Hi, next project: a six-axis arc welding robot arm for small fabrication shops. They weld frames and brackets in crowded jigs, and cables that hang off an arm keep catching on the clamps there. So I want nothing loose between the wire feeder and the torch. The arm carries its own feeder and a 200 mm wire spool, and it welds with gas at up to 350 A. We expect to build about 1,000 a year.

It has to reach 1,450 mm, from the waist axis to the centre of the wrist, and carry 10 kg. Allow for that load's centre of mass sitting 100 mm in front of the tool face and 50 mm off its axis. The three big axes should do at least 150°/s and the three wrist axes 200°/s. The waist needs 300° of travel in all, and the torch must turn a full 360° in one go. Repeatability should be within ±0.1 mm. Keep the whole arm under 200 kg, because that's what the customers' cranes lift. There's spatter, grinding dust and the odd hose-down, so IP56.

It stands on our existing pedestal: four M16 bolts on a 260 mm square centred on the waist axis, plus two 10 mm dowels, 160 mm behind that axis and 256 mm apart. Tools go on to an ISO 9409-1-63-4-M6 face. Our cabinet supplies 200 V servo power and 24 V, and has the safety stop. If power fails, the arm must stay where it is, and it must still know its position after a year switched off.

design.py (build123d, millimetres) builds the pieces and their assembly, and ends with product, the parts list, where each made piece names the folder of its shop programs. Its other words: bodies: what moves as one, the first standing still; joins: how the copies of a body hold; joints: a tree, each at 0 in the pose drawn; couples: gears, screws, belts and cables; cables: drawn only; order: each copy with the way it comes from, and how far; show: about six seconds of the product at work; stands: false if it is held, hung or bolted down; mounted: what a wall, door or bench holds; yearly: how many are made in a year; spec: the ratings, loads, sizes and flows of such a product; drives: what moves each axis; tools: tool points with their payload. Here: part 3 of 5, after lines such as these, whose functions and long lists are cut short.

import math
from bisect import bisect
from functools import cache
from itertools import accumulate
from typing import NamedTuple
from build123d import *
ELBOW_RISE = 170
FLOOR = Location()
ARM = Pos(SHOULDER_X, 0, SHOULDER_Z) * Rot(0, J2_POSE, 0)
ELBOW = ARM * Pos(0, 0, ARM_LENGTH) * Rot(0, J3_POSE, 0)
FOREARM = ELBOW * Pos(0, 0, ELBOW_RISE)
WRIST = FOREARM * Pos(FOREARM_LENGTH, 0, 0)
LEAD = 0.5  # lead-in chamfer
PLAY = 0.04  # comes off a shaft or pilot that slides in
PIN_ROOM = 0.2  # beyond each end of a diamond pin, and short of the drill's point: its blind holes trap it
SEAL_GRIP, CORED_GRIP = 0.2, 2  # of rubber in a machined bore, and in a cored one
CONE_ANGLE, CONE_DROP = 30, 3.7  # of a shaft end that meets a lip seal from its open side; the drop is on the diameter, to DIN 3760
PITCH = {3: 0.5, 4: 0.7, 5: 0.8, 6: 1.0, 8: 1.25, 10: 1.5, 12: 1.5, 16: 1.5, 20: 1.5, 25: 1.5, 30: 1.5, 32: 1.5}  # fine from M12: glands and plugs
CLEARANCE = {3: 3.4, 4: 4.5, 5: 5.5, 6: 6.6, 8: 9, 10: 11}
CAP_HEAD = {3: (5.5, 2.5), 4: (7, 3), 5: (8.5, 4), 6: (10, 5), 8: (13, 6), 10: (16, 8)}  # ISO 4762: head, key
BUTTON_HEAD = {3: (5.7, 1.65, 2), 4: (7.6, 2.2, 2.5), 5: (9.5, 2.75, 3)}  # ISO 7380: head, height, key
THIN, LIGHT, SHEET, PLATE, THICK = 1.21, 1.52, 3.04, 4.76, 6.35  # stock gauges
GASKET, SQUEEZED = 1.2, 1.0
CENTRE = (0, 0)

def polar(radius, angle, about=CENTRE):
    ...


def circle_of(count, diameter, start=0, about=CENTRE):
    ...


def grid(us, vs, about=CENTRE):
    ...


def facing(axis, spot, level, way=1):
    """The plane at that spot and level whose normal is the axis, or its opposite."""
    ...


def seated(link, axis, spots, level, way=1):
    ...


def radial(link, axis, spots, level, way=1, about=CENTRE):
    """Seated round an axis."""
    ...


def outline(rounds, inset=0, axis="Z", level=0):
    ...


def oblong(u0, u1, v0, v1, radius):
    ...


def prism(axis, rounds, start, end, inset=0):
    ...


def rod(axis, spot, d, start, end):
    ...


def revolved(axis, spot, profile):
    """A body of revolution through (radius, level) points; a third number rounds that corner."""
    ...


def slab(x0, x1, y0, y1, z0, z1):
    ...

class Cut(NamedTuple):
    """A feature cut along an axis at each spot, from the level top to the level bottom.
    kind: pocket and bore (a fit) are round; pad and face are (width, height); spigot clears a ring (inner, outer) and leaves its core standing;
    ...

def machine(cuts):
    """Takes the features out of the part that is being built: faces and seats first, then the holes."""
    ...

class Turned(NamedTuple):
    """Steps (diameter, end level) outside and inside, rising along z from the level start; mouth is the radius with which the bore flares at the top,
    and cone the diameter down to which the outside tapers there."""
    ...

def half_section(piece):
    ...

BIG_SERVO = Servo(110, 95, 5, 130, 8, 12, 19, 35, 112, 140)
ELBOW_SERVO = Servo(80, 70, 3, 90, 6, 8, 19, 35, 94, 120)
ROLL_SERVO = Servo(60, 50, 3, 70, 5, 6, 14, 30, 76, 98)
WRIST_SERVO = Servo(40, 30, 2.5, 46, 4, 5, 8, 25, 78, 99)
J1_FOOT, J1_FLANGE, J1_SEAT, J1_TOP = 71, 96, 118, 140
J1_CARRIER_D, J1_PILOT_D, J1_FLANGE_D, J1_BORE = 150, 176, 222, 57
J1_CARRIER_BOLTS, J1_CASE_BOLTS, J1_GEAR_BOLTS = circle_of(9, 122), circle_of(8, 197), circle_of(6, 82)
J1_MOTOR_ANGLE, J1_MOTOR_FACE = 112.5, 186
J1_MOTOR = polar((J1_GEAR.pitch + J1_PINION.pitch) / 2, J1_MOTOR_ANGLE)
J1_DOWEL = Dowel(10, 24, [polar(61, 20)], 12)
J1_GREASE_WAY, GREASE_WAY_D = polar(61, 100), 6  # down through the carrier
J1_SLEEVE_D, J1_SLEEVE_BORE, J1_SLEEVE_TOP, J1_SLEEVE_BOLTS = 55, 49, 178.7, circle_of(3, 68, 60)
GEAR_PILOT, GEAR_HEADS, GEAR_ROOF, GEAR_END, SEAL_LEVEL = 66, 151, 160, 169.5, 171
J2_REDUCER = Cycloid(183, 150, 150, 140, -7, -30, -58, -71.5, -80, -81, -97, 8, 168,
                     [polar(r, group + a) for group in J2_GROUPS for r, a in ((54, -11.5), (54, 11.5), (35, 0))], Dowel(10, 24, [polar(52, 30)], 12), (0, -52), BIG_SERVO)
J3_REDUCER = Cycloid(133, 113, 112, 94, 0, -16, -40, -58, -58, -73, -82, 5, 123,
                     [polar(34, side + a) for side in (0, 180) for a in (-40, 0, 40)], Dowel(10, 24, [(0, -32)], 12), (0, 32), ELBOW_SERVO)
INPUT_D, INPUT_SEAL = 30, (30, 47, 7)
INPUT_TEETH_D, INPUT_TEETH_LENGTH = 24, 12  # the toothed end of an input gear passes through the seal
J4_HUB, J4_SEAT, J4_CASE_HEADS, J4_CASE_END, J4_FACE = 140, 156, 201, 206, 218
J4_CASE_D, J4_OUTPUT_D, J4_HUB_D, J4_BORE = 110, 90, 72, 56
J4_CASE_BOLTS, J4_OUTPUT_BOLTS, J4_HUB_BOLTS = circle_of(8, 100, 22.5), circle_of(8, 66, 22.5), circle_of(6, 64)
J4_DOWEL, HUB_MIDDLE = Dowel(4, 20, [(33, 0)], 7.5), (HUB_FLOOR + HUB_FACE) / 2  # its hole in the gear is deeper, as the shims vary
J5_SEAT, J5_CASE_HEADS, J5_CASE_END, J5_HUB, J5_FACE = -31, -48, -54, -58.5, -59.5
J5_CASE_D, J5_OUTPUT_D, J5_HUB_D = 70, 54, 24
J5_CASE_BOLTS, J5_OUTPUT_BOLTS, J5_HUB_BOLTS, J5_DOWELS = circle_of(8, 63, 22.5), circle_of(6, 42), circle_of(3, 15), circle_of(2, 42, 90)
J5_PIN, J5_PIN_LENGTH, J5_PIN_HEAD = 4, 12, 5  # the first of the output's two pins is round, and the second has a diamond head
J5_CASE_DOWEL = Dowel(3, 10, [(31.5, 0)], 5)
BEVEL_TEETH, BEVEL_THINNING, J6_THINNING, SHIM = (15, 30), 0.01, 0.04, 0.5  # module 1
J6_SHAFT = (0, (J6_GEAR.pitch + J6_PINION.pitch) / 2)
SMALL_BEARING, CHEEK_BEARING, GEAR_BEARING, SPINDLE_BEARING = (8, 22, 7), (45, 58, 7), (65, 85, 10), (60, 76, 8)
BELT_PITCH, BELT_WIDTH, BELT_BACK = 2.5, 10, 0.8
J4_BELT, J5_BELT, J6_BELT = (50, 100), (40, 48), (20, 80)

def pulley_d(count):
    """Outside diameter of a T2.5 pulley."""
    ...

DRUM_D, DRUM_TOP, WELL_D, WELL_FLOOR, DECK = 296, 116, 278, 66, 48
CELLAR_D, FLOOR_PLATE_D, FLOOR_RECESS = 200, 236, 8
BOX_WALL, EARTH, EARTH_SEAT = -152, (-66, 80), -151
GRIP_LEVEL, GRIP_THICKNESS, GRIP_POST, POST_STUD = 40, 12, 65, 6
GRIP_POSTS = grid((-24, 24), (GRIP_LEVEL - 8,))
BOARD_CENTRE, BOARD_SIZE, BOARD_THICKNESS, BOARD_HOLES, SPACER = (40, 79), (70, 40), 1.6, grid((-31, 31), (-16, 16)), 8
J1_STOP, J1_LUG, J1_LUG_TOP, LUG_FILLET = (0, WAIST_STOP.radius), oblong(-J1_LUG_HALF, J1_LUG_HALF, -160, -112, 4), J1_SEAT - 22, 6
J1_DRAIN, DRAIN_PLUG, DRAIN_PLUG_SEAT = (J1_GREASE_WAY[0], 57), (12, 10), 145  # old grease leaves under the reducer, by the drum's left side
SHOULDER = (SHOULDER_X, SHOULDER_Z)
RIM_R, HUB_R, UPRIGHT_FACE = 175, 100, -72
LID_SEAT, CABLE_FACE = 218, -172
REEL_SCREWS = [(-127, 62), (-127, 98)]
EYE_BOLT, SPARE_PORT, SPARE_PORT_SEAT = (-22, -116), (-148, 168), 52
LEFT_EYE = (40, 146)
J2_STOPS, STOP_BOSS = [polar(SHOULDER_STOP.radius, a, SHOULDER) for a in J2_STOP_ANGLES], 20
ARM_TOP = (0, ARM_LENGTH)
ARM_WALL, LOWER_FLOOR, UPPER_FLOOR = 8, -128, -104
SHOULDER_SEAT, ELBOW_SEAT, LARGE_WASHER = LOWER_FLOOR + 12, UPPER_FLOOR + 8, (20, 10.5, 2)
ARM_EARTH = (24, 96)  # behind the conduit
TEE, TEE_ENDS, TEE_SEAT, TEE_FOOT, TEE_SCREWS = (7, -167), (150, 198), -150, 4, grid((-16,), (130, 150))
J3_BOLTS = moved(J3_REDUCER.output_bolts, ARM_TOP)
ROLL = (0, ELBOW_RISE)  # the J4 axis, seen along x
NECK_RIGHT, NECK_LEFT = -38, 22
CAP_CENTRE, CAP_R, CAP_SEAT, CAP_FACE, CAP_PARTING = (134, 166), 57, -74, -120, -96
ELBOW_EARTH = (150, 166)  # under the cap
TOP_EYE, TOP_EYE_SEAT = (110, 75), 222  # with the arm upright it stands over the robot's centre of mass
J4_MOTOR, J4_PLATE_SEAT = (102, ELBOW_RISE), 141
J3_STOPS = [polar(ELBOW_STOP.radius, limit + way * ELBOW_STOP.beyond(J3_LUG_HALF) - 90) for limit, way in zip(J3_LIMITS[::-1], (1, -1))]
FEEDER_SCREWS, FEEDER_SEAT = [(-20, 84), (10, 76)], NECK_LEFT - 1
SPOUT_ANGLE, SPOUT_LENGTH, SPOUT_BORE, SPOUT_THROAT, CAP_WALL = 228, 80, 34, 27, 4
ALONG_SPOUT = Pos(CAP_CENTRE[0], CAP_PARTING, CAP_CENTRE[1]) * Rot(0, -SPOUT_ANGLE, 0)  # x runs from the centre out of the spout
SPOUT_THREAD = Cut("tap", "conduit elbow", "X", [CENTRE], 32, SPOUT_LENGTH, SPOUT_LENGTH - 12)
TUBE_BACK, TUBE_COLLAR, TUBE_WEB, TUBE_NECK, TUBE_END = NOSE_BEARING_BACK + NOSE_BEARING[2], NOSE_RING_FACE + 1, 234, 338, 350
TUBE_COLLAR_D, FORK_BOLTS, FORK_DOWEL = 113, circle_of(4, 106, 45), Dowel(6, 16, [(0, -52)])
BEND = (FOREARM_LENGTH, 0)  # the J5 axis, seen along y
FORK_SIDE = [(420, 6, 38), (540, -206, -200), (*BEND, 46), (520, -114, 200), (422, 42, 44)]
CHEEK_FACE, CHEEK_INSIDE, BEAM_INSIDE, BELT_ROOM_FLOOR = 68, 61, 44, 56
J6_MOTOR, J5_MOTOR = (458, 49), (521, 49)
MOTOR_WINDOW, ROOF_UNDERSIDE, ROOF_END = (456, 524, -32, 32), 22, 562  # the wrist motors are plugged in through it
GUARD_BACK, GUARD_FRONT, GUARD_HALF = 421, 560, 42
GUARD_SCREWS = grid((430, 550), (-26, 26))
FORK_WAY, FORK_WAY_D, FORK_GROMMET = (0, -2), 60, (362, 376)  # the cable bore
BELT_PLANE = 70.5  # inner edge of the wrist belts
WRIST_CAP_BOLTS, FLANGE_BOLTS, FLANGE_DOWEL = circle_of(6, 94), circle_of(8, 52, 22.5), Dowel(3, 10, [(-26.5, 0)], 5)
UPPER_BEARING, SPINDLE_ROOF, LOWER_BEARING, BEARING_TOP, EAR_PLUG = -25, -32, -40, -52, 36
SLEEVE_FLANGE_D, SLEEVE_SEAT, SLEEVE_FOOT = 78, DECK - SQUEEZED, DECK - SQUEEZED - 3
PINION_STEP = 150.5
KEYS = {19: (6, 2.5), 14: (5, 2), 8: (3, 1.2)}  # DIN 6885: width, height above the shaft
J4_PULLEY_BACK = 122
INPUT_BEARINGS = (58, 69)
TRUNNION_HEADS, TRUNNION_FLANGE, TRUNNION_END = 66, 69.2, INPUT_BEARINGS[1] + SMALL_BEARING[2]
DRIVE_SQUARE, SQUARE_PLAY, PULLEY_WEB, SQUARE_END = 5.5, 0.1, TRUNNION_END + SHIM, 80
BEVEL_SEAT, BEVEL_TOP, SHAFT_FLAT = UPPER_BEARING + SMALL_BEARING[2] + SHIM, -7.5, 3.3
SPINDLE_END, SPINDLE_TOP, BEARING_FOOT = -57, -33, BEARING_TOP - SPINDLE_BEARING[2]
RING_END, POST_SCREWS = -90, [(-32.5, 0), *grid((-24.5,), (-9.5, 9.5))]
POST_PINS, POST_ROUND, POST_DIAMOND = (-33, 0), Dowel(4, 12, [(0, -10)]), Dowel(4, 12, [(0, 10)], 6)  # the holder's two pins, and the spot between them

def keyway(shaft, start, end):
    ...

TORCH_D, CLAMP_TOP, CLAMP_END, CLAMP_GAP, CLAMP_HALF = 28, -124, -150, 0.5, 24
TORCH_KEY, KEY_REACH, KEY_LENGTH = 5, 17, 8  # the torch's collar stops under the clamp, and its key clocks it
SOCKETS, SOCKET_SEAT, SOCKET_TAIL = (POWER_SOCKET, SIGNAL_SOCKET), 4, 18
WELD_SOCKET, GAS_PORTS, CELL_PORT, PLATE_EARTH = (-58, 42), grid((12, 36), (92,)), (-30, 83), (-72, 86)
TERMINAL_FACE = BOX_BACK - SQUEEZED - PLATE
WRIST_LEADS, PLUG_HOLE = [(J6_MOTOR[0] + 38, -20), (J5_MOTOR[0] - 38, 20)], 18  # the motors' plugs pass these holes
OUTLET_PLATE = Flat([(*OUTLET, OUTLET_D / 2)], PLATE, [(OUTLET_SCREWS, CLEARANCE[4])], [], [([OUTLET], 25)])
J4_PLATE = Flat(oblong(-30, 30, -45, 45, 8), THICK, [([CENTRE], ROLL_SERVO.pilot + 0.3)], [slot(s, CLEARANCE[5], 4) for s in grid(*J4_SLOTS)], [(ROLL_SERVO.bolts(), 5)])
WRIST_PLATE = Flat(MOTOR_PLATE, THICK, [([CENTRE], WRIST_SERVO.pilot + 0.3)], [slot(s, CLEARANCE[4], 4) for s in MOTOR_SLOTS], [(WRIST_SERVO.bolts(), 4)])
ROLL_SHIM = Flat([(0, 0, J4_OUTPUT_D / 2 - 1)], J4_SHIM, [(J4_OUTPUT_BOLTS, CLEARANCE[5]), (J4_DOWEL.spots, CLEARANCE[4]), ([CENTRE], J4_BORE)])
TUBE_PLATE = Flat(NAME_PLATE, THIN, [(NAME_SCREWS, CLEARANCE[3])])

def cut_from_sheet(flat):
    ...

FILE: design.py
def make_outlet_plate():
    return cut_from_sheet(OUTLET_PLATE)


def make_j4_motor_plate():
    return cut_from_sheet(J4_PLATE)


def make_j4_shim():
    return cut_from_sheet(ROLL_SHIM)


def make_wrist_motor_plate():
    return cut_from_sheet(WRIST_PLATE)


def make_name_plate():
    return cut_from_sheet(TUBE_PLATE)


class Angle(NamedTuple):
    """An angle bracket: a foot on z = 0 over x0 to x1 and from y0 to the bend, and a leg over x0 to leg_x1 that rises with its outside at y = back."""
    thickness: float
    radius: float
    x0: float
    x1: float
    y0: float
    back: float
    leg_x1: float
    height: float
    foot_holes: tuple
    leg_holes: tuple  # spots are (x, z)

    @property
    def bend_start(self):
        return self.back - self.thickness - self.radius


REEL, REEL_D, REEL_WIDTH = (-127, 324), 200, 55
REEL_BRACKET = Angle(THICK, 8, -155, -99, 48, 166, -99, 455 - J1_MOTOR_FACE, (REEL_SCREWS, CLEARANCE[8]), ([(REEL[0], REEL[1] - J1_MOTOR_FACE)], CLEARANCE[10]))
FEEDER_FOOT, FEEDER_BOLTS = 114, [(-110, -8), (-64, -8)]
FEEDER_BRACKET = Angle(PLATE, 5, -128, 22, 64, FEEDER_FOOT, -46, 54, (FEEDER_SCREWS, CLEARANCE[6]), ([(x, FEEDER_SEAT + PLATE - y) for x, y in FEEDER_BOLTS], CLEARANCE[6]))
BRACKET_CORNER, BRACKET_SHOULDER = 6, 8


def foot_outline(angle):
    """The corners of the foot up to the start of the bend; a foot that is wider than the leg steps back from it."""
    step = [(angle.x1, angle.bend_start - BRACKET_SHOULDER), (angle.leg_x1, angle.bend_start - BRACKET_SHOULDER)] if angle.x1 > angle.leg_x1 else []
    return [(angle.x0, angle.bend_start), (angle.x0, angle.y0), (angle.x1, angle.y0), *step, (angle.leg_x1, angle.bend_start)]


def bent_from_sheet(angle):
    t, outer = angle.thickness, angle.thickness + angle.radius
    with BuildPart() as bracket:
        with BuildSketch() as foot:
            Polygon(*foot_outline(angle), align=None)
            fillet(foot.vertices().filter_by(lambda v: v.Y < angle.bend_start - 1), BRACKET_CORNER)
            with Locations(*angle.foot_holes[0]):
                Circle(angle.foot_holes[1] / 2, mode=Mode.SUBTRACT)
        extrude(amount=t)
        with BuildSketch(Plane.XZ.offset(-angle.bend_start)) as edge:
            with Locations((angle.x0, 0)):
                Rectangle(angle.leg_x1 - angle.x0, t, align=Align.MIN)
        revolve(edge.sketch, Axis((0, angle.bend_start, outer), (1, 0, 0)), 90)
        with BuildSketch(Plane.XZ.offset(-angle.back)) as leg:
            with Locations((angle.x0, outer)):
                Rectangle(angle.leg_x1 - angle.x0, angle.height - outer, align=Align.MIN)
            fillet(leg.vertices().group_by(Axis.Y)[-1], BRACKET_CORNER)
            with Locations(*angle.leg_holes[0]):
                Circle(angle.leg_holes[1] / 2, mode=Mode.SUBTRACT)
        extrude(amount=t)
    return bracket.part


def make_reel_bracket():
    return bent_from_sheet(REEL_BRACKET)


def make_feeder_bracket():
    return bent_from_sheet(FEEDER_BRACKET)


# The guard lines the fork's channel and closes the motors' window; the edges of its two legs follow the beams
GUARD_TOP, GUARD_BEND = ROOF_UNDERSIDE - SQUEEZED, 1.5
GUARD_LEG = [(GUARD_BACK + 6, -30, 6), (*FORK_SIDE[1][:2], FORK_SIDE[1][2] - 2), (GUARD_FRONT - 6, 3, 6)]
GUARD_HOLES = [(GUARD_SCREWS, CLEARANCE[4]), (WRIST_LEADS, PLUG_HOLE)]


def make_channel_guard():
    with BuildPart() as guard:
        with BuildSketch(Plane.YZ.offset(GUARD_BACK)):
            with Locations((0, GUARD_TOP - 50)):
                RectangleRounded(2 * GUARD_HALF, 100, GUARD_BEND + LIGHT)
                RectangleRounded(2 * (GUARD_HALF - LIGHT), 100 - 2 * LIGHT, GUARD_BEND, mode=Mode.SUBTRACT)
        extrude(amount=GUARD_FRONT - GUARD_BACK)
        add(prism("Y", [*GUARD_LEG, (GUARD_FRONT - 6, 40, 6), (GUARD_BACK + 6, 40, 6)], -50, 50), mode=Mode.INTERSECT)
        machine([Cut("hole", "holes", "Z", spots, d, GUARD_TOP, GUARD_TOP - LIGHT) for spots, d in GUARD_HOLES])
    return guard.part


def make_battery_board():
    """Keeps the six encoders counting while the cabinet is off. A diode bars charging, and a resistor holds each output to 15 mA"""
    with BuildPart() as board:
        with BuildSketch():
            Rectangle(*BOARD_SIZE)
            with Locations(*BOARD_HOLES):
                Circle(1.6, mode=Mode.SUBTRACT)
        extrude(amount=BOARD_THICKNESS)
    return board.part


# ================================================================ bought units
def ring(outer, inner, start, end):
    return revolved("Z", CENTRE, [(inner / 2, start), (outer / 2, start), (outer / 2, end), (inner / 2, end)])


def turned(start, outside, inside=(), cuts=()):
    with BuildPart() as part:
        revolve(half_section(Turned(start, outside, list(inside))), Axis.Z)
        machine(cuts)
    return part.part


def servo_rooms(servo):
    """Levels behind the flange at which the windings and the brake end, and the diameter of the rotor."""
    return -0.72 * servo.body, -servo.body, round(0.5 * servo.flange)


def servo_outline(servo, notched):
    with BuildSketch() as sketch:
        RectangleRounded(servo.flange, servo.flange, 0.1 * servo.flange)
        with Locations(*servo.bolts()):
            Circle(CLEARANCE[servo.bolt] / 2, mode=Mode.SUBTRACT)
        if notched:
            with Locations(*circle_of(4, servo.bolt_circle + 2.9 * servo.bolt, 45)):
                RectangleRounded(4 * servo.bolt, 4 * servo.bolt, servo.bolt * 0.9, mode=Mode.SUBTRACT)
    return sketch.sketch


@cache
def make_stator(servo):
    """Flange, frame and windings of a servo: its face on z = 0, its shaft toward +z, its socket toward -x."""
    windings, _, rotor = servo_rooms(servo)
    with BuildPart() as stator:
        extrude(servo_outline(servo, False), servo.ear, dir=(0, 0, -1))
        extrude(Pos(0, 0, -servo.ear) * servo_outline(servo, True), -windings - servo.ear, dir=(0, 0, -1))
        add(rod("Z", CENTRE, servo.pilot - PLAY, 0, servo.pilot_length))
        if servo.flange > 40:
            add(prism("X", oblong(-0.16 * servo.flange, 0.16 * servo.flange, windings + 2, windings + 0.3 * servo.flange, 3), -servo.flange / 2 + 1, -servo.flange / 2 - 14))
        add([rod("Z", CENTRE, rotor + 1, windings, -servo.ear - 6), rod("Z", CENTRE, servo.shaft + 3.06, windings, servo.pilot_length)], mode=Mode.SUBTRACT)
    return stator.part


@cache
def make_rotor(servo):
    windings, brake, rotor = servo_rooms(servo)
    width, height = KEYS[servo.shaft]
    with BuildPart() as part:
        revolve(half_section(Turned(brake - 8, [(servo.shaft, windings + 0.2), (rotor, -servo.ear - 6.2), (servo.shaft + 3, servo.pilot_length + 1), (servo.shaft - 0.01, servo.shaft_length)])), Axis.Z)
        add(slab(0, servo.shaft / 2 + height, -width / 2 + 0.01, width / 2 - 0.01, servo.pilot_length + 4, servo.shaft_length - 2))
        if servo.shaft == BIG_SERVO.shaft:
            machine(ROTOR_END)
    return part.part


ROTOR_END = [Cut("tap", "end screw", "Z", [CENTRE], 6, BIG_SERVO.shaft_length, BIG_SERVO.shaft_length - 16, True)]


@cache
def make_brake(servo):
    windings, brake, _ = servo_rooms(servo)
    with BuildPart() as part:
        extrude(Pos(0, 0, windings) * servo_outline(servo, True), windings - brake, dir=(0, 0, -1))
        add(rod("Z", CENTRE, servo.shaft + 0.06, brake, windings), mode=Mode.SUBTRACT)
    return part.part


@cache
def make_encoder(servo):
    """The smallest servo has its keyed socket here, toward -x and within the square of its flange."""
    brake, radius = -servo.body, 0.38 * servo.flange
    with BuildPart() as encoder:
        add(revolved("Z", CENTRE, [(0, -servo.length), (radius, -servo.length, 0.05 * servo.flange), (radius, brake), (servo.shaft / 2 + 0.5, brake), (servo.shaft / 2 + 0.5, brake - 9), (0, brake - 9)]))
        if servo == WRIST_SERVO:
            add(prism("X", oblong(-7, 7, brake - 12, brake - 1, 2), -10, -servo.flange / 2))
    return encoder.part


CORD = 2  # O-rings on the reducers' pilots, squeezed by a fifth


def with_groove(outside, d, level):
    """Adds an O-ring groove to the step of diameter d - PLAY."""
    k = next(k for k, (size, high) in enumerate(outside) if abs(size - d) < 0.1 and high > level)
    return [*outside[:k], (outside[k][0], level - 1.4), (d - 1.6 * CORD, level + 1.4), *outside[k:]]


def make_o_ring(d):
    return Solid.make_torus((d - 1.6 * CORD + CORD) / 2, CORD / 2)


J1_RING, J4_RING = J1_SEAT + 8, J4_CASE_END - 8

J1_CARRIER_CUTS = [Cut("tap", "carrier screws", "Z", J1_CARRIER_BOLTS, 10, J1_FOOT, J1_FOOT + 20, True), J1_DOWEL.hole("dowel", "Z", J1_FOOT, 1),
                   Cut("hole", "grease way", "Z", [J1_GREASE_WAY], GREASE_WAY_D, J1_FOOT, J1_TOP)]
J1_INPUT_CUTS = [Cut("tap", "gear screws", "Z", J1_GEAR_BOLTS, 5, J1_TOP, J1_TOP - 11, True)]


def make_j1_case():
    outside = with_groove([(J1_PILOT_D, J1_FLANGE), (J1_FLANGE_D, J1_SEAT), (J1_PILOT_D - PLAY, J1_TOP - 1)], J1_PILOT_D, J1_RING)
    return turned(80, outside, [(J1_CARRIER_D + 0.1, 100), (J1_CARRIER_D + 12.1, 112), (J1_CARRIER_D + 0.1, J1_TOP - 1)],
                  [Cut("hole", "case screws", "Z", J1_CASE_BOLTS, CLEARANCE[10], J1_FLANGE, J1_SEAT)])


def make_j1_carrier():
    return turned(J1_FOOT, [(J1_CARRIER_D - PLAY, 100.1), (J1_CARRIER_D + 12, 111.9), (J1_CARRIER_D, 136)], [(J1_BORE, 112), (96.1, 136)], J1_CARRIER_CUTS)


def make_j1_input():
    return turned(112.1, [(96, J1_TOP), (GEAR_PILOT - 0.02, J1_TOP + 3)], [(J1_BORE, J1_TOP + 3)], J1_INPUT_CUTS)


def cycloid_cuts(unit):
    return [Cut("tap", "output screws", "Z", unit.output_bolts, 10, -unit.output, -unit.output - 21, True), Cut("hole", "grease way", "Z", [unit.grease], GREASE_WAY_D, -unit.output, -unit.floor),
            unit.dowel.hole("dowel", "Z", -unit.output, -1)]


def make_cycloid_case(unit):
    """Local z is the link's -y."""
    outside = with_groove([(unit.pilot_d - PLAY, -unit.seat), (unit.flange_d, -unit.flange), (unit.nose_d, -unit.nose)], unit.pilot_d, -unit.seat - 8)
    cuts = [Cut("hole", "case screws", "Z", unit.case_bolts(), CLEARANCE[unit.bolt], -unit.flange, -unit.seat)]
    if unit.heads != unit.flange:
        cuts.append(Cut("pocket", "screw recesses", "Z", unit.case_bolts(), CAP_HEAD[unit.bolt][0] + 0.6, -unit.flange, -unit.heads))
    return turned(-unit.floor + 2, outside, [(unit.output_d - 3.9, -unit.floor + 12), (unit.output_d - 15.9, -unit.seat + 4), (unit.output_d + 0.1, -unit.nose)], cuts)


def make_cycloid_output(unit):
    return turned(-unit.floor + 3, [(unit.output_d - 4, -unit.floor + 11.9), (unit.output_d - 16, -unit.seat + 4.1), (unit.output_d - PLAY, -unit.output)],
                  [(INPUT_D + 0.1, -unit.gear_end - INPUT_TEETH_LENGTH), (INPUT_TEETH_D + 0.1, -unit.output)], cycloid_cuts(unit))


def make_cycloid_input(unit):
    """A draw bolt pulls the floor of its bore on to the end of the motor's shaft, and a cone leads its shank into the seal. Its teeth are drawn as their tip circle"""
    start, bottom, end = -unit.motor_face + unit.servo.pilot_length + 1, -unit.motor_face + unit.servo.shaft_length, -unit.gear_end
    shank, tip, neck = INPUT_D / 2, INPUT_TEETH_D / 2, end - INPUT_TEETH_LENGTH
    with BuildPart() as gear:
        add(revolved("Z", CENTRE, [(0, start), (shank, start), (shank, neck - (shank - tip) / math.tan(math.radians(CONE_ANGLE))), (tip, neck), (tip, end - LEAD), (tip - LEAD, end), (0, end)]))
        add([rod("Z", CENTRE, CLEARANCE[6], bottom, end), rod("Z", CENTRE, unit.servo.shaft, start, bottom), keyway(unit.servo.shaft, start, bottom)], mode=Mode.SUBTRACT)
    return gear.part


J4_OUTPUT_CUTS = [Cut("tap", "output screws", "Z", J4_OUTPUT_BOLTS, 5, J4_FACE, J4_FACE - 11, True), J4_DOWEL.hole("dowel", "Z", J4_FACE, -1)]
J4_INPUT_CUTS = [Cut("tap", "pulley screws", "Z", J4_HUB_BOLTS, 3, J4_HUB, J4_HUB + 9, True)]
J5_OUTPUT_CUTS = [Cut("tap", "output screws", "Z", J5_OUTPUT_BOLTS, 4, -J5_FACE, -J5_FACE - 7.5, True), Cut("dowel", "dowels", "Z", J5_DOWELS, J5_PIN, -J5_FACE, -J5_FACE - J5_PIN_HEAD - PIN_ROOM, True)]
J5_INPUT_CUTS = [Cut("tap", "pulley screws", "Z", J5_HUB_BOLTS, 3, -J5_HUB, -J5_HUB - 8, True), Cut("pocket", "pilot", "Z", [CENTRE], 8, -J5_HUB, -J5_HUB - 2.5)]


def make_j4_case():
    return turned(J4_SEAT, with_groove([(J4_CASE_D - PLAY, J4_CASE_END)], J4_CASE_D, J4_RING), [(J4_HUB_D + 0.1, J4_SEAT + 6), (J4_OUTPUT_D + 2.1, J4_CASE_END - 6), (J4_OUTPUT_D + 0.1, J4_CASE_END)],
                  [Cut("hole", "case screws", "Z", J4_CASE_BOLTS, CLEARANCE[4], J4_CASE_END, J4_SEAT), Cut("pocket", "screw recesses", "Z", J4_CASE_BOLTS, 7.4, J4_CASE_END, J4_CASE_HEADS)])


def make_j4_output():
    return turned(J4_SEAT + 6.1, [(J4_OUTPUT_D + 2, J4_CASE_END - 6.1), (J4_OUTPUT_D - PLAY, J4_FACE)], [(84.1, J4_SEAT + 26), (J4_BORE, J4_FACE)], J4_OUTPUT_CUTS)


def make_j4_input():
    return turned(J4_HUB, [(J4_HUB_D - PLAY, J4_SEAT + 6.1), (84, J4_SEAT + 25.9)], [(J4_BORE, J4_SEAT + 25.9)], J4_INPUT_CUTS)


def make_j5_case():
    return turned(-J5_SEAT, [(J5_CASE_D - PLAY, -J5_CASE_END)], [(20, -J5_SEAT + 2), (56.1, -J5_CASE_END - 4), (J5_OUTPUT_D + 0.1, -J5_CASE_END)],
                  [Cut("hole", "case screws", "Z", J5_CASE_BOLTS, CLEARANCE[3], -J5_CASE_END, -J5_SEAT), Cut("pocket", "screw recesses", "Z", J5_CASE_BOLTS, 5.8, -J5_CASE_END, -J5_CASE_HEADS),
                   J5_CASE_DOWEL.hole("dowel", "Z", -J5_SEAT, 1)])


def make_j5_output():
    return turned(-J5_SEAT + 2.1, [(56, -J5_CASE_END - 4.1), (J5_OUTPUT_D, -J5_FACE)], [(50.1, -J5_SEAT + 12), (J5_HUB_D + 0.1, -J5_FACE)], J5_OUTPUT_CUTS)


def make_j5_input():
    return turned(-J5_SEAT + 2.1, [(50, -J5_SEAT + 11.9), (J5_HUB_D, -J5_HUB)], [], J5_INPUT_CUTS)


def race_split(size):
    bore, outside, _ = size
    return round(bore + (outside - bore) / 3, 1)


@cache
def make_inner_ring(size):
    return ring(race_split(size) - 0.06, size[0], 0, size[2])


@cache
def make_outer_ring(size):
    return ring(size[1], race_split(size), 0, size[2])


def ball_row(size, play=0):
    """The balls that keep a floating ring in its place, drawn as a band"""
    return ring(race_split(size) + 4 - play, size[0] + 2, 2 + play, size[2] - 2 - play)


def make_ring_with_balls(size):
    with BuildPart() as inner:
        add([make_inner_ring(size), ball_row(size, 0.06)])
    return inner.part


def make_floating_ring(size):
    with BuildPart() as outer:
        add(make_outer_ring(size))
        add(ball_row(size), mode=Mode.SUBTRACT)
    return outer.part


@cache
def make_lip_seal(size):
    bore, outside, width = size[0] / 2, (size[1] + SEAL_GRIP) / 2, size[2]
    wall = min(1.5, (outside - bore) / 3)
    return revolved("Z", CENTRE, [(outside, 0), (outside, width), (outside - wall, width), (outside - wall, wall), (bore + wall, wall), (bore + wall, 0.8 * width), (bore, 0.8 * width), (bore, 0.5 * width), (bore + 0.6, 0)])


def bevel_gaps(count, mate, first):
    """The tooth gaps of a straight bevel gear of module 1 with its apex on the origin and its back toward +z."""
    cone, distance = math.atan2(count, mate), math.hypot(count, mate) / 2
    radius, press = count / 2 / math.cos(cone), math.radians(20)

    def half(height):
        angle = math.acos(min(radius * math.cos(press) / (radius + height), 1))
        return (radius + height) * ((math.pi / 4 + BEVEL_THINNING / 2) / radius - math.tan(press) + press + math.tan(angle) - angle)

    flank = [(half(h), h) for h in (-1.3, -0.5, 0, 0.5, 1.3)]
    along, up = Vector(math.sin(cone), 0, math.cos(cone)), Vector(math.cos(cone), 0, -math.sin(cone))
    heel = [along * distance + up * h + Vector(0, t, 0) for t, h in [*flank, *((-t, h) for t, h in flank[::-1])]]
    gap = Solid.make_loft([Wire.make_polygon([p * share for p in heel]) for share in (0.6, 1.1)], ruled=True)
    return [gap.rotate(Axis.Z, first + 360 * k / count) for k in range(count)]


def bevel_rim(count, mate):
    """Root and tip at the toe, then tip and root at the heel, as (radius, level)."""
    cone, distance = math.atan2(count, mate), math.hypot(count, mate) / 2
    return [(share * (distance * math.sin(cone) + h * math.cos(cone)), share * (distance * math.cos(cone) - h * math.sin(cone))) for share, h in ((0.7, -1.8), (0.7, 0.9), (1, 0.9), (1, -1.8))]


BEVEL_SHAFT_END = SQUARE_END - 0.3 - J6_SHAFT[1]
BEVEL_PINION_CUTS = [Cut("tap", "end screw", "Z", [CENTRE], 3, BEVEL_SHAFT_END, BEVEL_SHAFT_END - 8, True)]


def make_bevel_pinion():
    """Its square slides into the pulley. The end screw clamps that, and retaining compound fills the play, so that none of it reaches the flange."""
    rim, shoulder, square = bevel_rim(*BEVEL_TEETH), INPUT_BEARINGS[0] - SHIM - J6_SHAFT[1], PULLEY_WEB - 0.2 - J6_SHAFT[1]
    with BuildPart() as pinion:
        add(revolved("Z", CENTRE, [(0, rim[0][1]), *rim, (5.2, rim[3][1]), (5.2, shoulder), (4, shoulder), (4, square), (0, square)]))
        add(bevel_gaps(*BEVEL_TEETH, 90), mode=Mode.SUBTRACT)
        with BuildSketch(Plane.XY.offset(square)):
            Rectangle(DRIVE_SQUARE - SQUARE_PLAY, DRIVE_SQUARE - SQUARE_PLAY)
        extrude(amount=BEVEL_SHAFT_END - square)
        chamfer(pinion.edges().group_by(Axis.Z)[-1], 0.3)
        machine(BEVEL_PINION_CUTS)
    return pinion.part


def make_bevel_gear():
    rim = bevel_rim(*BEVEL_TEETH[::-1])
    with BuildPart() as gear:
        add(revolved("Z", CENTRE, [(0, -BEVEL_TOP), (6, -BEVEL_TOP), (6, rim[0][1]), *rim, (8, rim[3][1] + 2), (8, -BEVEL_SEAT), (0, -BEVEL_SEAT)]))
        add(rod("Z", CENTRE, SMALL_BEARING[0], 0, 20) & slab(-5, SHAFT_FLAT, -5, 5, 0, 20), mode=Mode.SUBTRACT)
        add(bevel_gaps(*BEVEL_TEETH[::-1], 0), mode=Mode.SUBTRACT)
    return gear.part


def motor_pulley_sizes(servo):
    """Levels from the motor's face: the hub's end and the belt's near edge; and the hub's diameter."""
    return servo.pilot_length + 1, {ROLL_SERVO: J4_PLATE_SEAT + THICK - J4_PULLEY_BACK - BELT_WIDTH - 0.5, WRIST_SERVO: BELT_PLANE - BELT_ROOM_FLOOR}[servo], servo.shaft + 10


def set_screw_cut(servo):
    _, belt, hub = motor_pulley_sizes(servo)
    return Cut("tap", "set screw", "Y", [(0, belt - 5)], 4, hub / 2, servo.shaft / 2 - 1)


def make_motor_pulley(servo, count):
    start, belt, hub = motor_pulley_sizes(servo)
    d, low, high = pulley_d(count), belt - 0.3, belt + BELT_WIDTH + 0.3
    with BuildPart() as pulley:
        revolve(half_section(Turned(start, [(hub, low - 0.8), (max(d + 5, hub + 1), low), (d, high), (d + 5, high + 0.8)], [(servo.shaft, high + 0.8)])), Axis.Z)
        with BuildSketch(Plane.XY.offset(low)):
            with PolarLocations(d / 2, count):
                Rectangle(1.5, 1.1)
        extrude(amount=high - low, mode=Mode.SUBTRACT)
        add(keyway(servo.shaft, start, high + 1), mode=Mode.SUBTRACT)
        machine([set_screw_cut(servo)])
    return pulley.part


def belt_path(first, second, counts):
    return [(*first, pulley_d(counts[0]) / 2), (*second, pulley_d(counts[1]) / 2)]


def make_belt(first, second, counts):
    """The back of a toothed belt, on the tips of both pulleys."""
    path = belt_path(first, second, counts)
    with BuildPart() as belt:
        extrude(Face(outline(path, -BELT_BACK), [outline(path)]), BELT_WIDTH, dir=(0, 0, 1))
    return belt.part


def belt_name(first, second, counts):
    teeth = round(outline(belt_path(first, second, counts), -0.27).length / BELT_PITCH)
    return f"timing belt {BELT_WIDTH} T2.5 / {teeth * BELT_PITCH:g}, {teeth} teeth"


def male(d, length):
    return [{"male": True, "d": d, "pitch": PITCH[d], "from": [0, 0, 0], "to": [0, 0, -length]}]


@cache
def make_screw(standard, d, length):
    tip = min(0.12 * d, 0.6)
    if standard == "ISO4762":
        (head, key), height = CAP_HEAD[d], d
        crown = [(head / 2, 0), (head / 2, 0.9 * d), (0.45 * head, d)]
    elif standard == "ISO7380":
        head, height, key = BUTTON_HEAD[d]
        crown = [(head / 2, 0), (head / 2, 0.15 * height), (0.45 * head, 0.4 * height), (0.2 * head, height)]
    else:
        height, key, crown = 0, d / 2, []
    with BuildPart() as screw:
        add(revolved("Z", CENTRE, [(0, -length), (d / 2 - tip, -length), (d / 2, -length + tip), (d / 2, 0), *crown, (0, height)]))
        with BuildSketch(Plane.XY.offset(height)):
            RegularPolygon(key / 2, 6, major_radius=False)
        extrude(amount=-0.55 * (height or d), mode=Mode.SUBTRACT)
    return screw.part


@cache
def make_dowel(d, length):
    return revolved("Z", CENTRE, [(0, 0), (0.4 * d, 0), (d / 2, 0.1 * d), (d / 2, length - 0.1 * d), (0.4 * d, length), (0, length)])


DIAMOND_LAND, DIAMOND_ANGLE = 0.2, 30  # a land's width in diameters, and how far the flanks lean from the line between the lands


@cache
def make_diamond_pin(d, length, head):
    """Its head lies at the top, with its lands toward +y and -y."""
    radius, lead, slope = (d - PLAY / 2) / 2, 0.1 * d, math.tan(math.radians(DIAMOND_ANGLE))
    tip = radius + DIAMOND_LAND * d / 2 / slope
    with BuildPart() as pin:
        add(revolved("Z", CENTRE, [(0, 0), (d / 2 - lead, 0), (d / 2, lead), (d / 2, length - head), (radius, length - head), (radius, length - lead), (radius - lead, length), (0, length)]))
        with BuildSketch(Plane.XY.offset(length - head)):
            Circle(d)
            Polygon((tip * slope, 0), (0, tip), (-tip * slope, 0), (0, -tip), align=None, mode=Mode.SUBTRACT)
        extrude(amount=head, mode=Mode.SUBTRACT)
    return pin.part


@cache
def make_gland(thread, cable, ways=(CENTRE,), length=7):
    """A cable gland or fitting as it sits on its cables: its thread points to -z."""
    flats = thread + 3
    with BuildPart() as gland:
        with BuildSketch():
            RegularPolygon(flats / 2, 6, major_radius=False)
        extrude(amount=5)
        add(revolved("Z", CENTRE, [(0, -length), (thread / 2, -length), (thread / 2, 5), (flats / 2, 5), (flats / 2, 0.9 * thread + 4, 0.2 * thread), (0, 0.9 * thread + 4)]))
        add([rod("Z", spot, cable, -length, 40) for spot in ways], mode=Mode.SUBTRACT)
    return gland.part


def make_conduit_fitting():
    with BuildPart() as fitting:
        add(make_gland(32, CONDUIT_BORE + 3))
        add(rod("Z", CENTRE, CONDUIT_D, 5, 40), mode=Mode.SUBTRACT)
    return fitting.part


FITTING_D, FITTING_BORE, CONDUIT_SOCKET = 35, 26, 16  # the conduit's ribs lock in each socket, behind a seal
KNEE, KNEE_ANGLE, KNEE_LEG, KNEE_THREAD = 12, 45, 28, 10
FROM_KNEE = Pos(0, 0, KNEE) * Rot(KNEE_ANGLE, 0, 0)
TEE_BRANCH = (24, 174)  # how far it stands out, and its level


def make_conduit_elbow():
    """Turns the conduit outward, away from the arm's hub. Its thread points to -z."""
    def knee(d, start, end):
        with BuildLine() as path:
            Polyline((0, 0, start), (0, 0, KNEE), (FROM_KNEE * Pos(0, 0, end)).position)
        return sweep(Plane.XY.offset(start) * Circle(d / 2, mode=Mode.PRIVATE), path.line, transition=Transition.RIGHT)

    body, bore = knee(FITTING_D, 4, KNEE_LEG), knee(FITTING_BORE, -KNEE_THREAD, KNEE_LEG)
    with BuildPart() as elbow:
        with BuildSketch():
            RegularPolygon(FITTING_D / 2 + 0.5, 6, major_radius=False)
        extrude(amount=4)
        add([body, rod("Z", CENTRE, SPOUT_THREAD.size, -KNEE_THREAD, 0)])
        add([bore, FROM_KNEE * rod("Z", CENTRE, CONDUIT_D, KNEE_LEG - CONDUIT_SOCKET, KNEE_LEG)], mode=Mode.SUBTRACT)
    return elbow.part


def make_conduit_tee():
    """Its branch is a gland for the earth wire."""
    (low, high), (reach, level) = TEE_ENDS, TEE_BRANCH
    foot = [(*TEE_SCREWS[0], 7), (TEE[0] - 9, low + 9, 7), (TEE[0] - 9, level, 7), (*TEE_SCREWS[1], 7)]
    with BuildPart() as tee:
        add([rod("Z", TEE, FITTING_D, low, high), rod("X", (TEE[1], level), 12, TEE[0], TEE[0] + reach), prism("Y", foot, TEE_SEAT, TEE_SEAT - TEE_FOOT)])
        add([rod("Z", TEE, FITTING_BORE, low, high), *(rod("Z", TEE, CONDUIT_D, end, end + way * CONDUIT_SOCKET) for end, way in ((low, 1), (high, -1)))], mode=Mode.SUBTRACT)
        add([rod("X", (TEE[1], level), 3, TEE[0], TEE[0] + reach), *(rod("Y", spot, CLEARANCE[5], TEE_SEAT, TEE_SEAT - TEE_FOOT) for spot in TEE_SCREWS)], mode=Mode.SUBTRACT)
    return tee.part


def make_welding_socket():
    """An insulating bush round a brass socket for the 13 mm pin of the plug, which is 40 across."""
    return revolved("Z", CENTRE, [(0, -WELD_TAIL), (8, -WELD_TAIL), (8, -10), (12.5, -10), (12.5, 0), (20, 0), (20, 6, 1), (16, 6), (16, 22, 1), (6.5, 22), (6.5, -4), (0, -4)])


CELL_D, CELL_LENGTH, CELL_FLOOR, CAP_LEVEL = 26.2, 50, -47, 10  # size C; levels from the terminal plate's face
CELL_HOLDER_CUTS = [Cut("tap", "cap", "Z", [CENTRE], 30, CAP_LEVEL, 0)]


def make_cell_holder():
    return turned(CELL_FLOOR - 3, [(30, -7), (32, 0), (38, CAP_LEVEL)], cuts=[Cut("pocket", "room for the cell", "Z", [CENTRE], CELL_D + 0.8, 0, CELL_FLOOR), *CELL_HOLDER_CUTS])


def make_cell_cap():
    """Its spring, which presses on the cell's minus end, is drawn as its face"""
    with BuildPart() as cap:
        add(turned(CELL_FLOOR + CELL_LENGTH - CAP_LEVEL, [(30, 0), (36, 8)]))
        add(slab(-12, 12, -1.5, 1.5, 5, 8), mode=Mode.SUBTRACT)
    return cap.part


def make_cell():
    return turned(CELL_FLOOR, [(7.5, CELL_FLOOR + 1.5), (CELL_D, CELL_FLOOR + CELL_LENGTH)])


def make_cable_grip():
    """A split frame with a rubber insert for each cable, drawn shut."""
    with BuildPart() as grip:
        add(prism("Z", oblong(-58, 58, GRIP_LEVEL - 13, GRIP_LEVEL + 13, 6), 0, GRIP_THICKNESS))
        add([rod("Z", spot, CLEARANCE[5], 0, GRIP_THICKNESS) for spot in GRIP_POSTS], mode=Mode.SUBTRACT)
        add([rod("Z", (y, GRIP_LEVEL), d, 0, GRIP_THICKNESS) for d, y in GRIP_WAYS.values()], mode=Mode.SUBTRACT)
    return grip.part


def make_pull_dowel(diamond=False):
    """It goes in head first, and is drawn out by the thread in its tail."""
    with BuildPart() as dowel:
        add(make_diamond_pin(J5_PIN, J5_PIN_LENGTH, J5_PIN_HEAD) if diamond else make_dowel(J5_PIN, J5_PIN_LENGTH))
        add(rod("Z", CENTRE, 2.5, 0, J5_PIN_LENGTH / 2), mode=Mode.SUBTRACT)
    return dowel.part


@cache
def make_stop_pin(stop):
    return Pos(0, 0, -stop.sunk) * make_dowel(stop.d, stop.length)


@cache
def make_stop_sleeve(stop):
    return turned(0, [(stop.sleeve, stop.length - stop.sunk)], [(stop.d - 2 * SEAL_GRIP, stop.length - stop.sunk)])


def make_ear_plug():
    """A rubber-clad steel cup; it closes the bore through which the bevel gear goes in."""
    radius, wall = 16 + SEAL_GRIP, 0.9
    return revolved("Z", CENTRE, [(0, 0), (radius, 0, 0.5), (radius, -7), (radius - wall, -7), (radius - wall, -wall), (0, -wall)])


def make_drain_plug():
    """Its thread is tapered, and is drawn straight"""
    return make_screw("DIN906", *DRAIN_PLUG)


def make_blanking_plug():
    return revolved("Z", CENTRE, [(0, -9), (10, -9), (10, 0), (15, 0), (15, 10, 2), (0, 10)])


def make_earth_lug():
    with BuildPart() as lug:
        add([rod("Z", CENTRE, 11, 0, LUG_THICKNESS), slab(0, 10, -2, 2, 0, LUG_THICKNESS), rod("Z", (LUG_REACH, 0), 4, 0, LUG_HEIGHT)])
        add(rod("Z", CENTRE, 6.4, 0, LUG_THICKNESS), mode=Mode.SUBTRACT)
    return lug.part


@cache
def make_bearing_spacer(length):
    """A spacer lies between the inner rings of two small bearings, so that the shaft's end screw doesn't load their balls; a shim lies outside them."""
    return ring(12, SMALL_BEARING[0] + 0.05, 0, length)


def make_eye_bolt():
    with BuildPart() as eye:
        add(revolved("Z", CENTRE, [(0, -17), (5, -17), (5, 0), (12.5, 0), (12.5, 4), (7, 9), (0, 9)]))
        add(Solid.make_torus(17.5, 5, Plane((0, 0, 25), z_dir=(1, 0, 0))))
    return eye.part


def make_socket(kind):
    with BuildPart() as socket:
        with BuildSketch():
            RectangleRounded(kind.flange, kind.flange, 4)
            with Locations(*kind.holes):
                Circle(CLEARANCE[3] / 2, mode=Mode.SUBTRACT)
        extrude(amount=SOCKET_SEAT)
        mouth = kind.shell / 2 - 2.7
        add([rod("Z", CENTRE, kind.tail, -SOCKET_TAIL, 0), ring(kind.shell, 2 * mouth, SOCKET_SEAT, kind.height), slab(mouth - 1.2, mouth + 0.5, -1, 1, SOCKET_SEAT, kind.height - 2)])
        add([rod("Z", spot, 1.6, SOCKET_SEAT, 12) for spot in [CENTRE, *(s for count, d in kind.contacts for s in circle_of(count, d))]])
    return socket.part


def spacer_thread(d, length):
    return [Cut("tap", "screw", "Z", [CENTRE], d, length, length - 2 * d)]


def make_spacer(d, flats, length, stud):
    with BuildPart() as spacer:
        with BuildSketch():
            RegularPolygon(flats / 2, 6, major_radius=False)
        extrude(amount=length)
        add(rod("Z", CENTRE, d, -stud, 0))
        machine(spacer_thread(d, length))
    return spacer.part


WELD_CABLE_D, POWER_TRUNK_D, SIGNAL_TRUNK_D, TORCH_CABLE_D, MOTOR_CABLE_D, SMALL_CABLE_D = 16, 13, 9, 20, 9, 6
CONDUIT_D, CONDUIT_BORE, WELD_TAIL = 28, 23, 20
GRIP_WAYS = {"welding": (WELD_CABLE_D, -46), "gas": (SMALL_CABLE_D, -21), "air": (SMALL_CABLE_D, -12), "signal": (SIGNAL_TRUNK_D, 0),
             "J2": (MOTOR_CABLE_D, 18), "J1": (MOTOR_CABLE_D, 30), "power": (POWER_TRUNK_D, 44)}  # diameter, y
LUG_REACH, LUG_HEIGHT, LUG_THICKNESS = 8, 10, 1
CLIP_REACH, CLIP_RISE = 16, 10


def make_cable_clip():
    with BuildPart() as clip:
        add([rod("Y", (CLIP_REACH, CLIP_RISE), 2 * CLIP_RISE, -7, 7), slab(-7, CLIP_REACH, -7, 7, 0, 2)])
        add([rod("Y", (CLIP_REACH, CLIP_RISE), WELD_CABLE_D, -7, 7), rod("Z", CENTRE, CLEARANCE[6], 0, 2)], mode=Mode.SUBTRACT)
    return clip.part


@cache
def make_grommet(cable, hole_d, sheet=SHEET):
    """Every grommet is slit, so that it goes round a cable that has its plugs, and is drawn as it sits."""
    inner, hole, lip = cable / 2, hole_d / 2, hole_d / 2 + min(2, hole_d / 10)
    return revolved("Z", CENTRE, [(inner, -3), (lip, -3), (lip, 0), (hole, 0), (hole, sheet), (lip, sheet), (lip, sheet + 3), (inner, sheet + 3)])


WRIST_WAYS = grid((-20, 20), (0,))  # from the middle of the bore


def make_fork_grommet():
    """Closes the forearm's bore round the two wrist cables and the torch cable, which turns in its greased lip."""
    start, end = FORK_GROMMET
    ways = [Cut("hole", "torch cable", "Z", [CENTRE], TORCH_CABLE_D, start, end), Cut("hole", "wrist cables", "Z", WRIST_WAYS, SMALL_CABLE_D, start, end)]
    return turned(start, [(FORK_WAY_D + CORED_GRIP, end)], cuts=ways)


REEL_CUTS = [Cut("tap", "hub screw", "Z", [CENTRE], 10, 0, 19, True)]

WIRE_OUTLET, WIRE_OUTLET_D, WIRE_LEVEL = (-70, -88), 18, 34  # a post on the holder takes the end of the wire hose
FERRULE_D, FERRULE_REACH = 13, 54  # of the hose, from the middle of the post


def make_reel():
    """The spool and its holder as one piece, though the spool turns on its braked hub"""
    edge, gap = REEL_D / 2, 8
    with BuildPart() as reel:
        add(revolved("Z", CENTRE, [(0, 0), (25, 0), (25, gap), (edge, gap), (edge, gap + 5), (70, gap + 5), (70, gap + REEL_WIDTH - 5), (edge, gap + REEL_WIDTH - 5),
                                   (edge, gap + REEL_WIDTH), (36, gap + REEL_WIDTH), (36, gap + REEL_WIDTH + 14, 4), (0, gap + REEL_WIDTH + 14)]))
        add([prism("Z", [(0, 0, 20), (*WIRE_OUTLET, WIRE_OUTLET_D / 2 + 1)], 0, 5), rod("Z", WIRE_OUTLET, WIRE_OUTLET_D, 5, WIRE_LEVEL + 10)])
        add(rod("Y", (WIRE_OUTLET[0], WIRE_LEVEL), FERRULE_D, WIRE_OUTLET[1], WIRE_OUTLET[1] - FERRULE_REACH))
        machine(REEL_CUTS)
    return reel.part


FEEDER_BACK, FEEDER_FRONT, FEEDER_TOP, FEEDER_RIGHT, FEEDER_LEFT = -126, -48, 180, -22, 14
FEEDER_LINE, WELD_TERMINAL = ELBOW_RISE - 6, -30
FEEDER_MIDDLE = (FEEDER_BACK + FEEDER_FRONT) / 2
FEEDER_AXLE = (FEEDER_MIDDLE, 149)
FEEDER_MOTOR_BOLTS, FEEDER_FLANGE = grid((-24.5, 24.5), (-24.5, 24.5), FEEDER_AXLE), FEEDER_LEFT + 5
FEEDER_KNOBS = grid((-19, 19), (-6,), (FEEDER_MIDDLE, 0))
FEEDER_CUTS = [
    Cut("tap", "feeder screws", "Z", FEEDER_BOLTS, 6, FEEDER_FOOT, FEEDER_FOOT + 12, True),
    Cut("tap", "pressure knobs", "Z", FEEDER_KNOBS, 6, FEEDER_TOP, FEEDER_TOP - 12, True),
    Cut("tap", "motor screws", "Y", FEEDER_MOTOR_BOLTS, 4, FEEDER_LEFT, FEEDER_LEFT - 9, True),
]


def make_feeder_body():
    """Its rolls turn, and are drawn as part of it"""
    with BuildPart() as feeder:
        add(prism("Y", [(FEEDER_BACK + 4, FEEDER_FOOT + 4, 4), (FEEDER_FRONT - 4, FEEDER_FOOT + 4, 4), (FEEDER_FRONT - 14, FEEDER_TOP - 14, 14), (FEEDER_BACK + 14, FEEDER_TOP - 14, 14)], FEEDER_RIGHT, FEEDER_LEFT))
        add([rod("Y", spot, 26, FEEDER_RIGHT - 8, FEEDER_RIGHT) for spot in grid((-16, 16), (-13.5, 13.5), (FEEDER_MIDDLE, FEEDER_LINE - 12))])
        add([rod("X", (0, FEEDER_LINE), 14, FEEDER_BACK - 16, FEEDER_BACK + 4), rod("X", (0, FEEDER_LINE), 27, FEEDER_FRONT - 8, 6), rod("Y", (WELD_TERMINAL, FEEDER_LINE), 18, -24, 0)])
        machine(FEEDER_CUTS)
    return feeder.part


def make_feeder_motor():
    x, z = FEEDER_AXLE
    with BuildPart() as gearmotor:
        add(prism("Y", oblong(x - 30, x + 30, z - 30, z + 30, 6), FEEDER_LEFT, FEEDER_FLANGE))
        add(revolved("Y", FEEDER_AXLE, [(0, FEEDER_FLANGE), (29, FEEDER_FLANGE), (29, 34, 2), (26, 34), (26, 92, 5), (0, 92)]))
        machine([Cut("hole", "screws", "Y", FEEDER_MOTOR_BOLTS, CLEARANCE[4], FEEDER_FLANGE, FEEDER_LEFT)])
    return gearmotor.part


def make_feeder_knob():
    return revolved("Z", CENTRE, [(0, -9), (3, -9), (3, 0), (4.5, 0), (4.5, 10), (6, 10), (8, 28, 2), (0, 28)])


NECK_START, NECK_BEND, NECK_RADIUS, NECK_ANGLE, NECK_RUN, NOZZLE_LENGTH = -246, -262, 80, 22, 32, 56
NOZZLE = Pos(-NECK_RADIUS, 0, NECK_BEND) * Rot(0, NECK_ANGLE, 0) * Pos(NECK_RADIUS, 0, -NECK_RUN)


def make_torch_socket():
    return revolved("Z", CENTRE, [(0, -94), (17, -94, 3), (17, -108), (13, -116), (0, -116)])


def make_torch_body():
    with BuildPart() as body:
        add(turned(-162, [(TORCH_D - 2, CLAMP_END - 4), (2 * KEY_REACH, CLAMP_END), (TORCH_D, CLAMP_TOP + 2), (22, -116)]))
        add(slab(0.5 - KEY_REACH, 0, 0.01 - TORCH_KEY / 2, TORCH_KEY / 2 - 0.01, CLAMP_END, CLAMP_END + KEY_LENGTH))
    return body.part


def make_torch_sensor():
    return turned(-195, [(38, -188), (42, -168), (36, -162)])


def make_torch_boot():
    return revolved("Z", CENTRE, [(0, -195), (17, -195), (17, -203), (11, -224), (0, -224)])


def make_torch_nut():
    with BuildPart() as nut:
        add([turned(NECK_START, [(20, -240), (26, -228), (21, -224)]), rod("Y", (-4, -236), 11, -24, 0)])
    return nut.part


def make_torch_neck():
    with BuildPart() as neck:
        with BuildLine(Plane.XZ) as path:
            Line((0, NECK_START), (0, NECK_BEND))
            JernArc((0, NECK_BEND), (0, -1), NECK_RADIUS, -NECK_ANGLE)
            end = NOZZLE.position
            Line(polar(NECK_RADIUS, -NECK_ANGLE, (-NECK_RADIUS, NECK_BEND)), (end.X, end.Z))
        with BuildSketch(Plane.XY.offset(NECK_START)):
            Circle(6.5)
        sweep(path=path.line)
        add(NOZZLE * rod("Z", CENTRE, 18, 0, 10))
    return neck.part


def make_torch_nozzle():
    return revolved("Z", CENTRE, [(0, 0), (9.5, 0), (9.5, -36), (8, -NOZZLE_LENGTH), (6.5, -NOZZLE_LENGTH), (7.5, -20), (3, -20), (3, -NOZZLE_LENGTH + 2), (0.6, -NOZZLE_LENGTH + 2), (0.6, -NOZZLE_LENGTH - 8), (0, -NOZZLE_LENGTH - 8)])


# ================================================================ where the pieces stand
def on(link, axis, spot, level, way=1):
    return link * facing(axis, spot, level, way).location


J1_TURN = Rot(0, 0, J1_MOTOR_ANGLE)
J1_SERVO = on(FLOOR, "Z", J1_MOTOR, J1_MOTOR_FACE, -1)
J1_SHAFT = Pos(*J1_MOTOR, 0) * J1_TURN
J2_CASE, J2_OUTPUT = on(FLOOR, "Y", SHOULDER, 0, -1), on(ARM, "Y", CENTRE, 0, -1)
J2_SERVO = on(FLOOR, "Y", SHOULDER, J2_REDUCER.motor_face, -1)
J3_CASE, J3_OUTPUT = on(ELBOW, "Y", CENTRE, 0, -1), on(ARM, "Y", ARM_TOP, 0, -1)
J3_SERVO = on(ELBOW, "Y", CENTRE, J3_REDUCER.motor_face, -1)
J4_UNIT = on(FOREARM, "X", CENTRE, 0)
J4_SERVO = on(ELBOW, "X", J4_MOTOR, J4_PLATE_SEAT + THICK, -1)
J5_UNIT, J6_UNIT = on(WRIST, "Y", CENTRE, 0, -1), on(WRIST, "Y", CENTRE, 0)
J5_SERVO, J6_SERVO = on(FOREARM, "Y", J5_MOTOR, -BELT_ROOM_FLOOR, -1), on(FOREARM, "Y", J6_MOTOR, BELT_ROOM_FLOOR)
J6_UPRIGHT = WRIST * Pos(*J6_SHAFT, 0)
SERVOS = {"J1": (BIG_SERVO, J1_SERVO), "J2": (BIG_SERVO, J2_SERVO), "J3": (ELBOW_SERVO, J3_SERVO * Rot(0, 0, 180)),
          "J4": (ROLL_SERVO, J4_SERVO * Rot(0, 0, -90)), "J5": (WRIST_SERVO, J5_SERVO), "J6": (WRIST_SERVO, J6_SERVO * Rot(0, 0, 180))}
BELTS = {"J4": (J4_MOTOR, ROLL, J4_BELT), "J5": (J5_MOTOR, BEND, J5_BELT), "J6": (J6_MOTOR, BEND, J6_BELT)}
SMALL_BEARINGS = [J6_UPRIGHT * Pos(0, 0, LOWER_BEARING), J6_UPRIGHT * Pos(0, 0, UPPER_BEARING), *(J6_UNIT * Pos(0, 0, level) for level in INPUT_BEARINGS)]
LID_TOP, CABLE_PLATE_FACE = LID_SEAT + SQUEEZED + PLATE, CABLE_FACE - SQUEEZED - PLATE
BOARD_LEVEL, GUARD_FACE = BOX_WALL - SPACER, GUARD_TOP - LIGHT
WIDE_WASHER, TOOTHED_WASHER = 0.8, 0.7

# Each earth lug lies on bare metal: a machined seat, or one that is masked from the coat
EARTH_POINTS = [on(FLOOR, "X", EARTH, EARTH_SEAT, -1), on(ELBOW, "Y", ELBOW_EARTH, CAP_SEAT, -1), on(FLOOR, "X", PLATE_EARTH, TERMINAL_FACE + PLATE), on(ARM, "Y", ARM_EARTH, LOWER_FLOOR + 2, -1)]
# The robot is lifted with its arm upright, by a three-legged sling
EYES = [on(FLOOR, "Z", EYE_BOLT, LID_SEAT), on(FLOOR, "Z", LEFT_EYE, J1_MOTOR_FACE), on(ELBOW, "Z", TOP_EYE, TOP_EYE_SEAT) * Rot(0, 0, 90)]
SPOUT_END = on(ALONG_SPOUT, "X", CENTRE, SPOUT_LENGTH) * Rot(0, 0, -90)  # y as the elbow's
CELL_PLACE = on(FLOOR, "X", CELL_PORT, TERMINAL_FACE, -1)
UNDER_EARTH_SCREW = Pos(0, 0, LUG_THICKNESS + TOOTHED_WASHER)
FLOOR_PLATE_FACE = FLOOR_RECESS - SQUEEZED - SHEET
GASKET_SHIFT = (GASKET - SQUEEZED) / 2  # a gasket is drawn at its free thickness, half of the excess in each face
WAIST_STOP_PLACE, SHOULDER_STOPS = on(FLOOR, "Z", J1_STOP, J1_SEAT, -1), seated(FLOOR, "Y", J2_STOPS, UPRIGHT_FACE, -1)
ELBOW_STOPS = seated(ELBOW, "Y", J3_STOPS, NECK_RIGHT + 1, -1)
LONG_SPACER, SHORT_SPACER = UPPER_BEARING - LOWER_BEARING - SMALL_BEARING[2], INPUT_BEARINGS[1] - INPUT_BEARINGS[0] - SMALL_BEARING[2]
SHIMS = [J6_UPRIGHT * Pos(0, 0, BEVEL_SEAT - SHIM), J6_UNIT * Pos(0, 0, INPUT_BEARINGS[0] - SHIM), J6_UNIT * Pos(0, 0, TRUNNION_END)]
OUTPUT_SEATS = {"Shoulder": seated(ARM, "Y", J2_REDUCER.output_bolts, SHOULDER_SEAT, -1), "Elbow": seated(ARM, "Y", J3_BOLTS, ELBOW_SEAT, -1)}
ON_WASHER = Pos(0, 0, LARGE_WASHER[2])
DRAW_BOLT_SEATS, SEAL_WASHER = [J2_CASE * Pos(0, 0, -J2_REDUCER.gear_end), J3_CASE * Pos(0, 0, -J3_REDUCER.gear_end)], (11, 6.7, 1)
J5_PINS = radial(J5_UNIT, "Z", J5_DOWELS, -J5_FACE - J5_PIN_HEAD + J5_PIN_LENGTH, -1)
# name: the dowel, the body and the piece that it is pressed into, and where its middle lies
DOWELS = {
    "J1 dowel": (J1_DOWEL, "base", "Base", radial(FLOOR, "Z", J1_DOWEL.spots, J1_FOOT)),
    "J2 dowel": (J2_REDUCER.dowel, "arm", "Lower arm", radial(ARM, "Y", J2_REDUCER.dowel.spots, J2_REDUCER.output)),
    "J3 dowel": (J3_REDUCER.dowel, "arm", "Lower arm", radial(ARM, "Y", J3_REDUCER.dowel.spots, J3_REDUCER.output, about=ARM_TOP)),
    "J4 dowel": (J4_DOWEL, "forearm", "J4 hub", radial(FOREARM, "X", J4_DOWEL.spots, HUB_MIDDLE, -1)),
    "Fork dowel": (FORK_DOWEL, "forearm", "Fork", seated(FOREARM, "X", FORK_DOWEL.spots, TUBE_END, -1)),
    "J5 case dowel": (J5_CASE_DOWEL, "wrist", "Wrist housing", radial(WRIST, "Y", J5_CASE_DOWEL.spots, J5_SEAT, -1)),
    "Flange dowel": (FLANGE_DOWEL, "flange", "Spindle", radial(WRIST, "Z", FLANGE_DOWEL.spots, SPINDLE_END, -1)),
    "Holder dowel": (POST_ROUND, "flange", "Torch holder", radial(WRIST, "Z", POST_ROUND.spots, RING_END, about=POST_PINS)),
    "Holder diamond pin": (POST_DIAMOND, "flange", "Torch holder", radial(WRIST, "Z", POST_DIAMOND.spots, RING_END, about=POST_PINS)),
}


class Screws(NamedTuple):
    body: str
    d: int
    length: int
    places: list
    standard: str = "ISO4762"


def motor_screws(body, joint, length):
    servo, place = SERVOS[joint]
    return Screws(body, servo.bolt, length, seated(place, "Z", servo.bolts(), -servo.ear, -1))


def set_screw(joint):
    servo, place = SERVOS[joint]
    return Screws(f"{joint} motor", 4, 4, seated(place, "Y", set_screw_cut(servo).spots, servo.shaft / 2 + 4), "ISO4026")


# Cap screws are of class 12.9. All screws and plugs go in with thread locker, which also seals the threads that run through a wall.
SCREWS = {
    "J1 gear screw": Screws("J1 input", 5, 20, seated(J1_TURN, "Z", J1_GEAR_BOLTS, GEAR_HEADS)),
    "J1 case screw": Screws("turret", 10, 35, seated(FLOOR, "Z", J1_CASE_BOLTS, J1_FLANGE, -1)),
    "J1 carrier screw": Screws("base", 10, 40, seated(FLOOR, "Z", J1_CARRIER_BOLTS, DECK, -1)),
    "J1 sleeve screw": Screws("base", 4, 10, seated(FLOOR, "Z", J1_SLEEVE_BOLTS, SLEEVE_FOOT, -1)),
    "J1 pinion screw": Screws("J1 motor", 6, 16, seated(FLOOR, "Z", [J1_MOTOR], PINION_STEP - 2, -1)),
    "J1 motor screw": motor_screws("turret", "J1", 20),
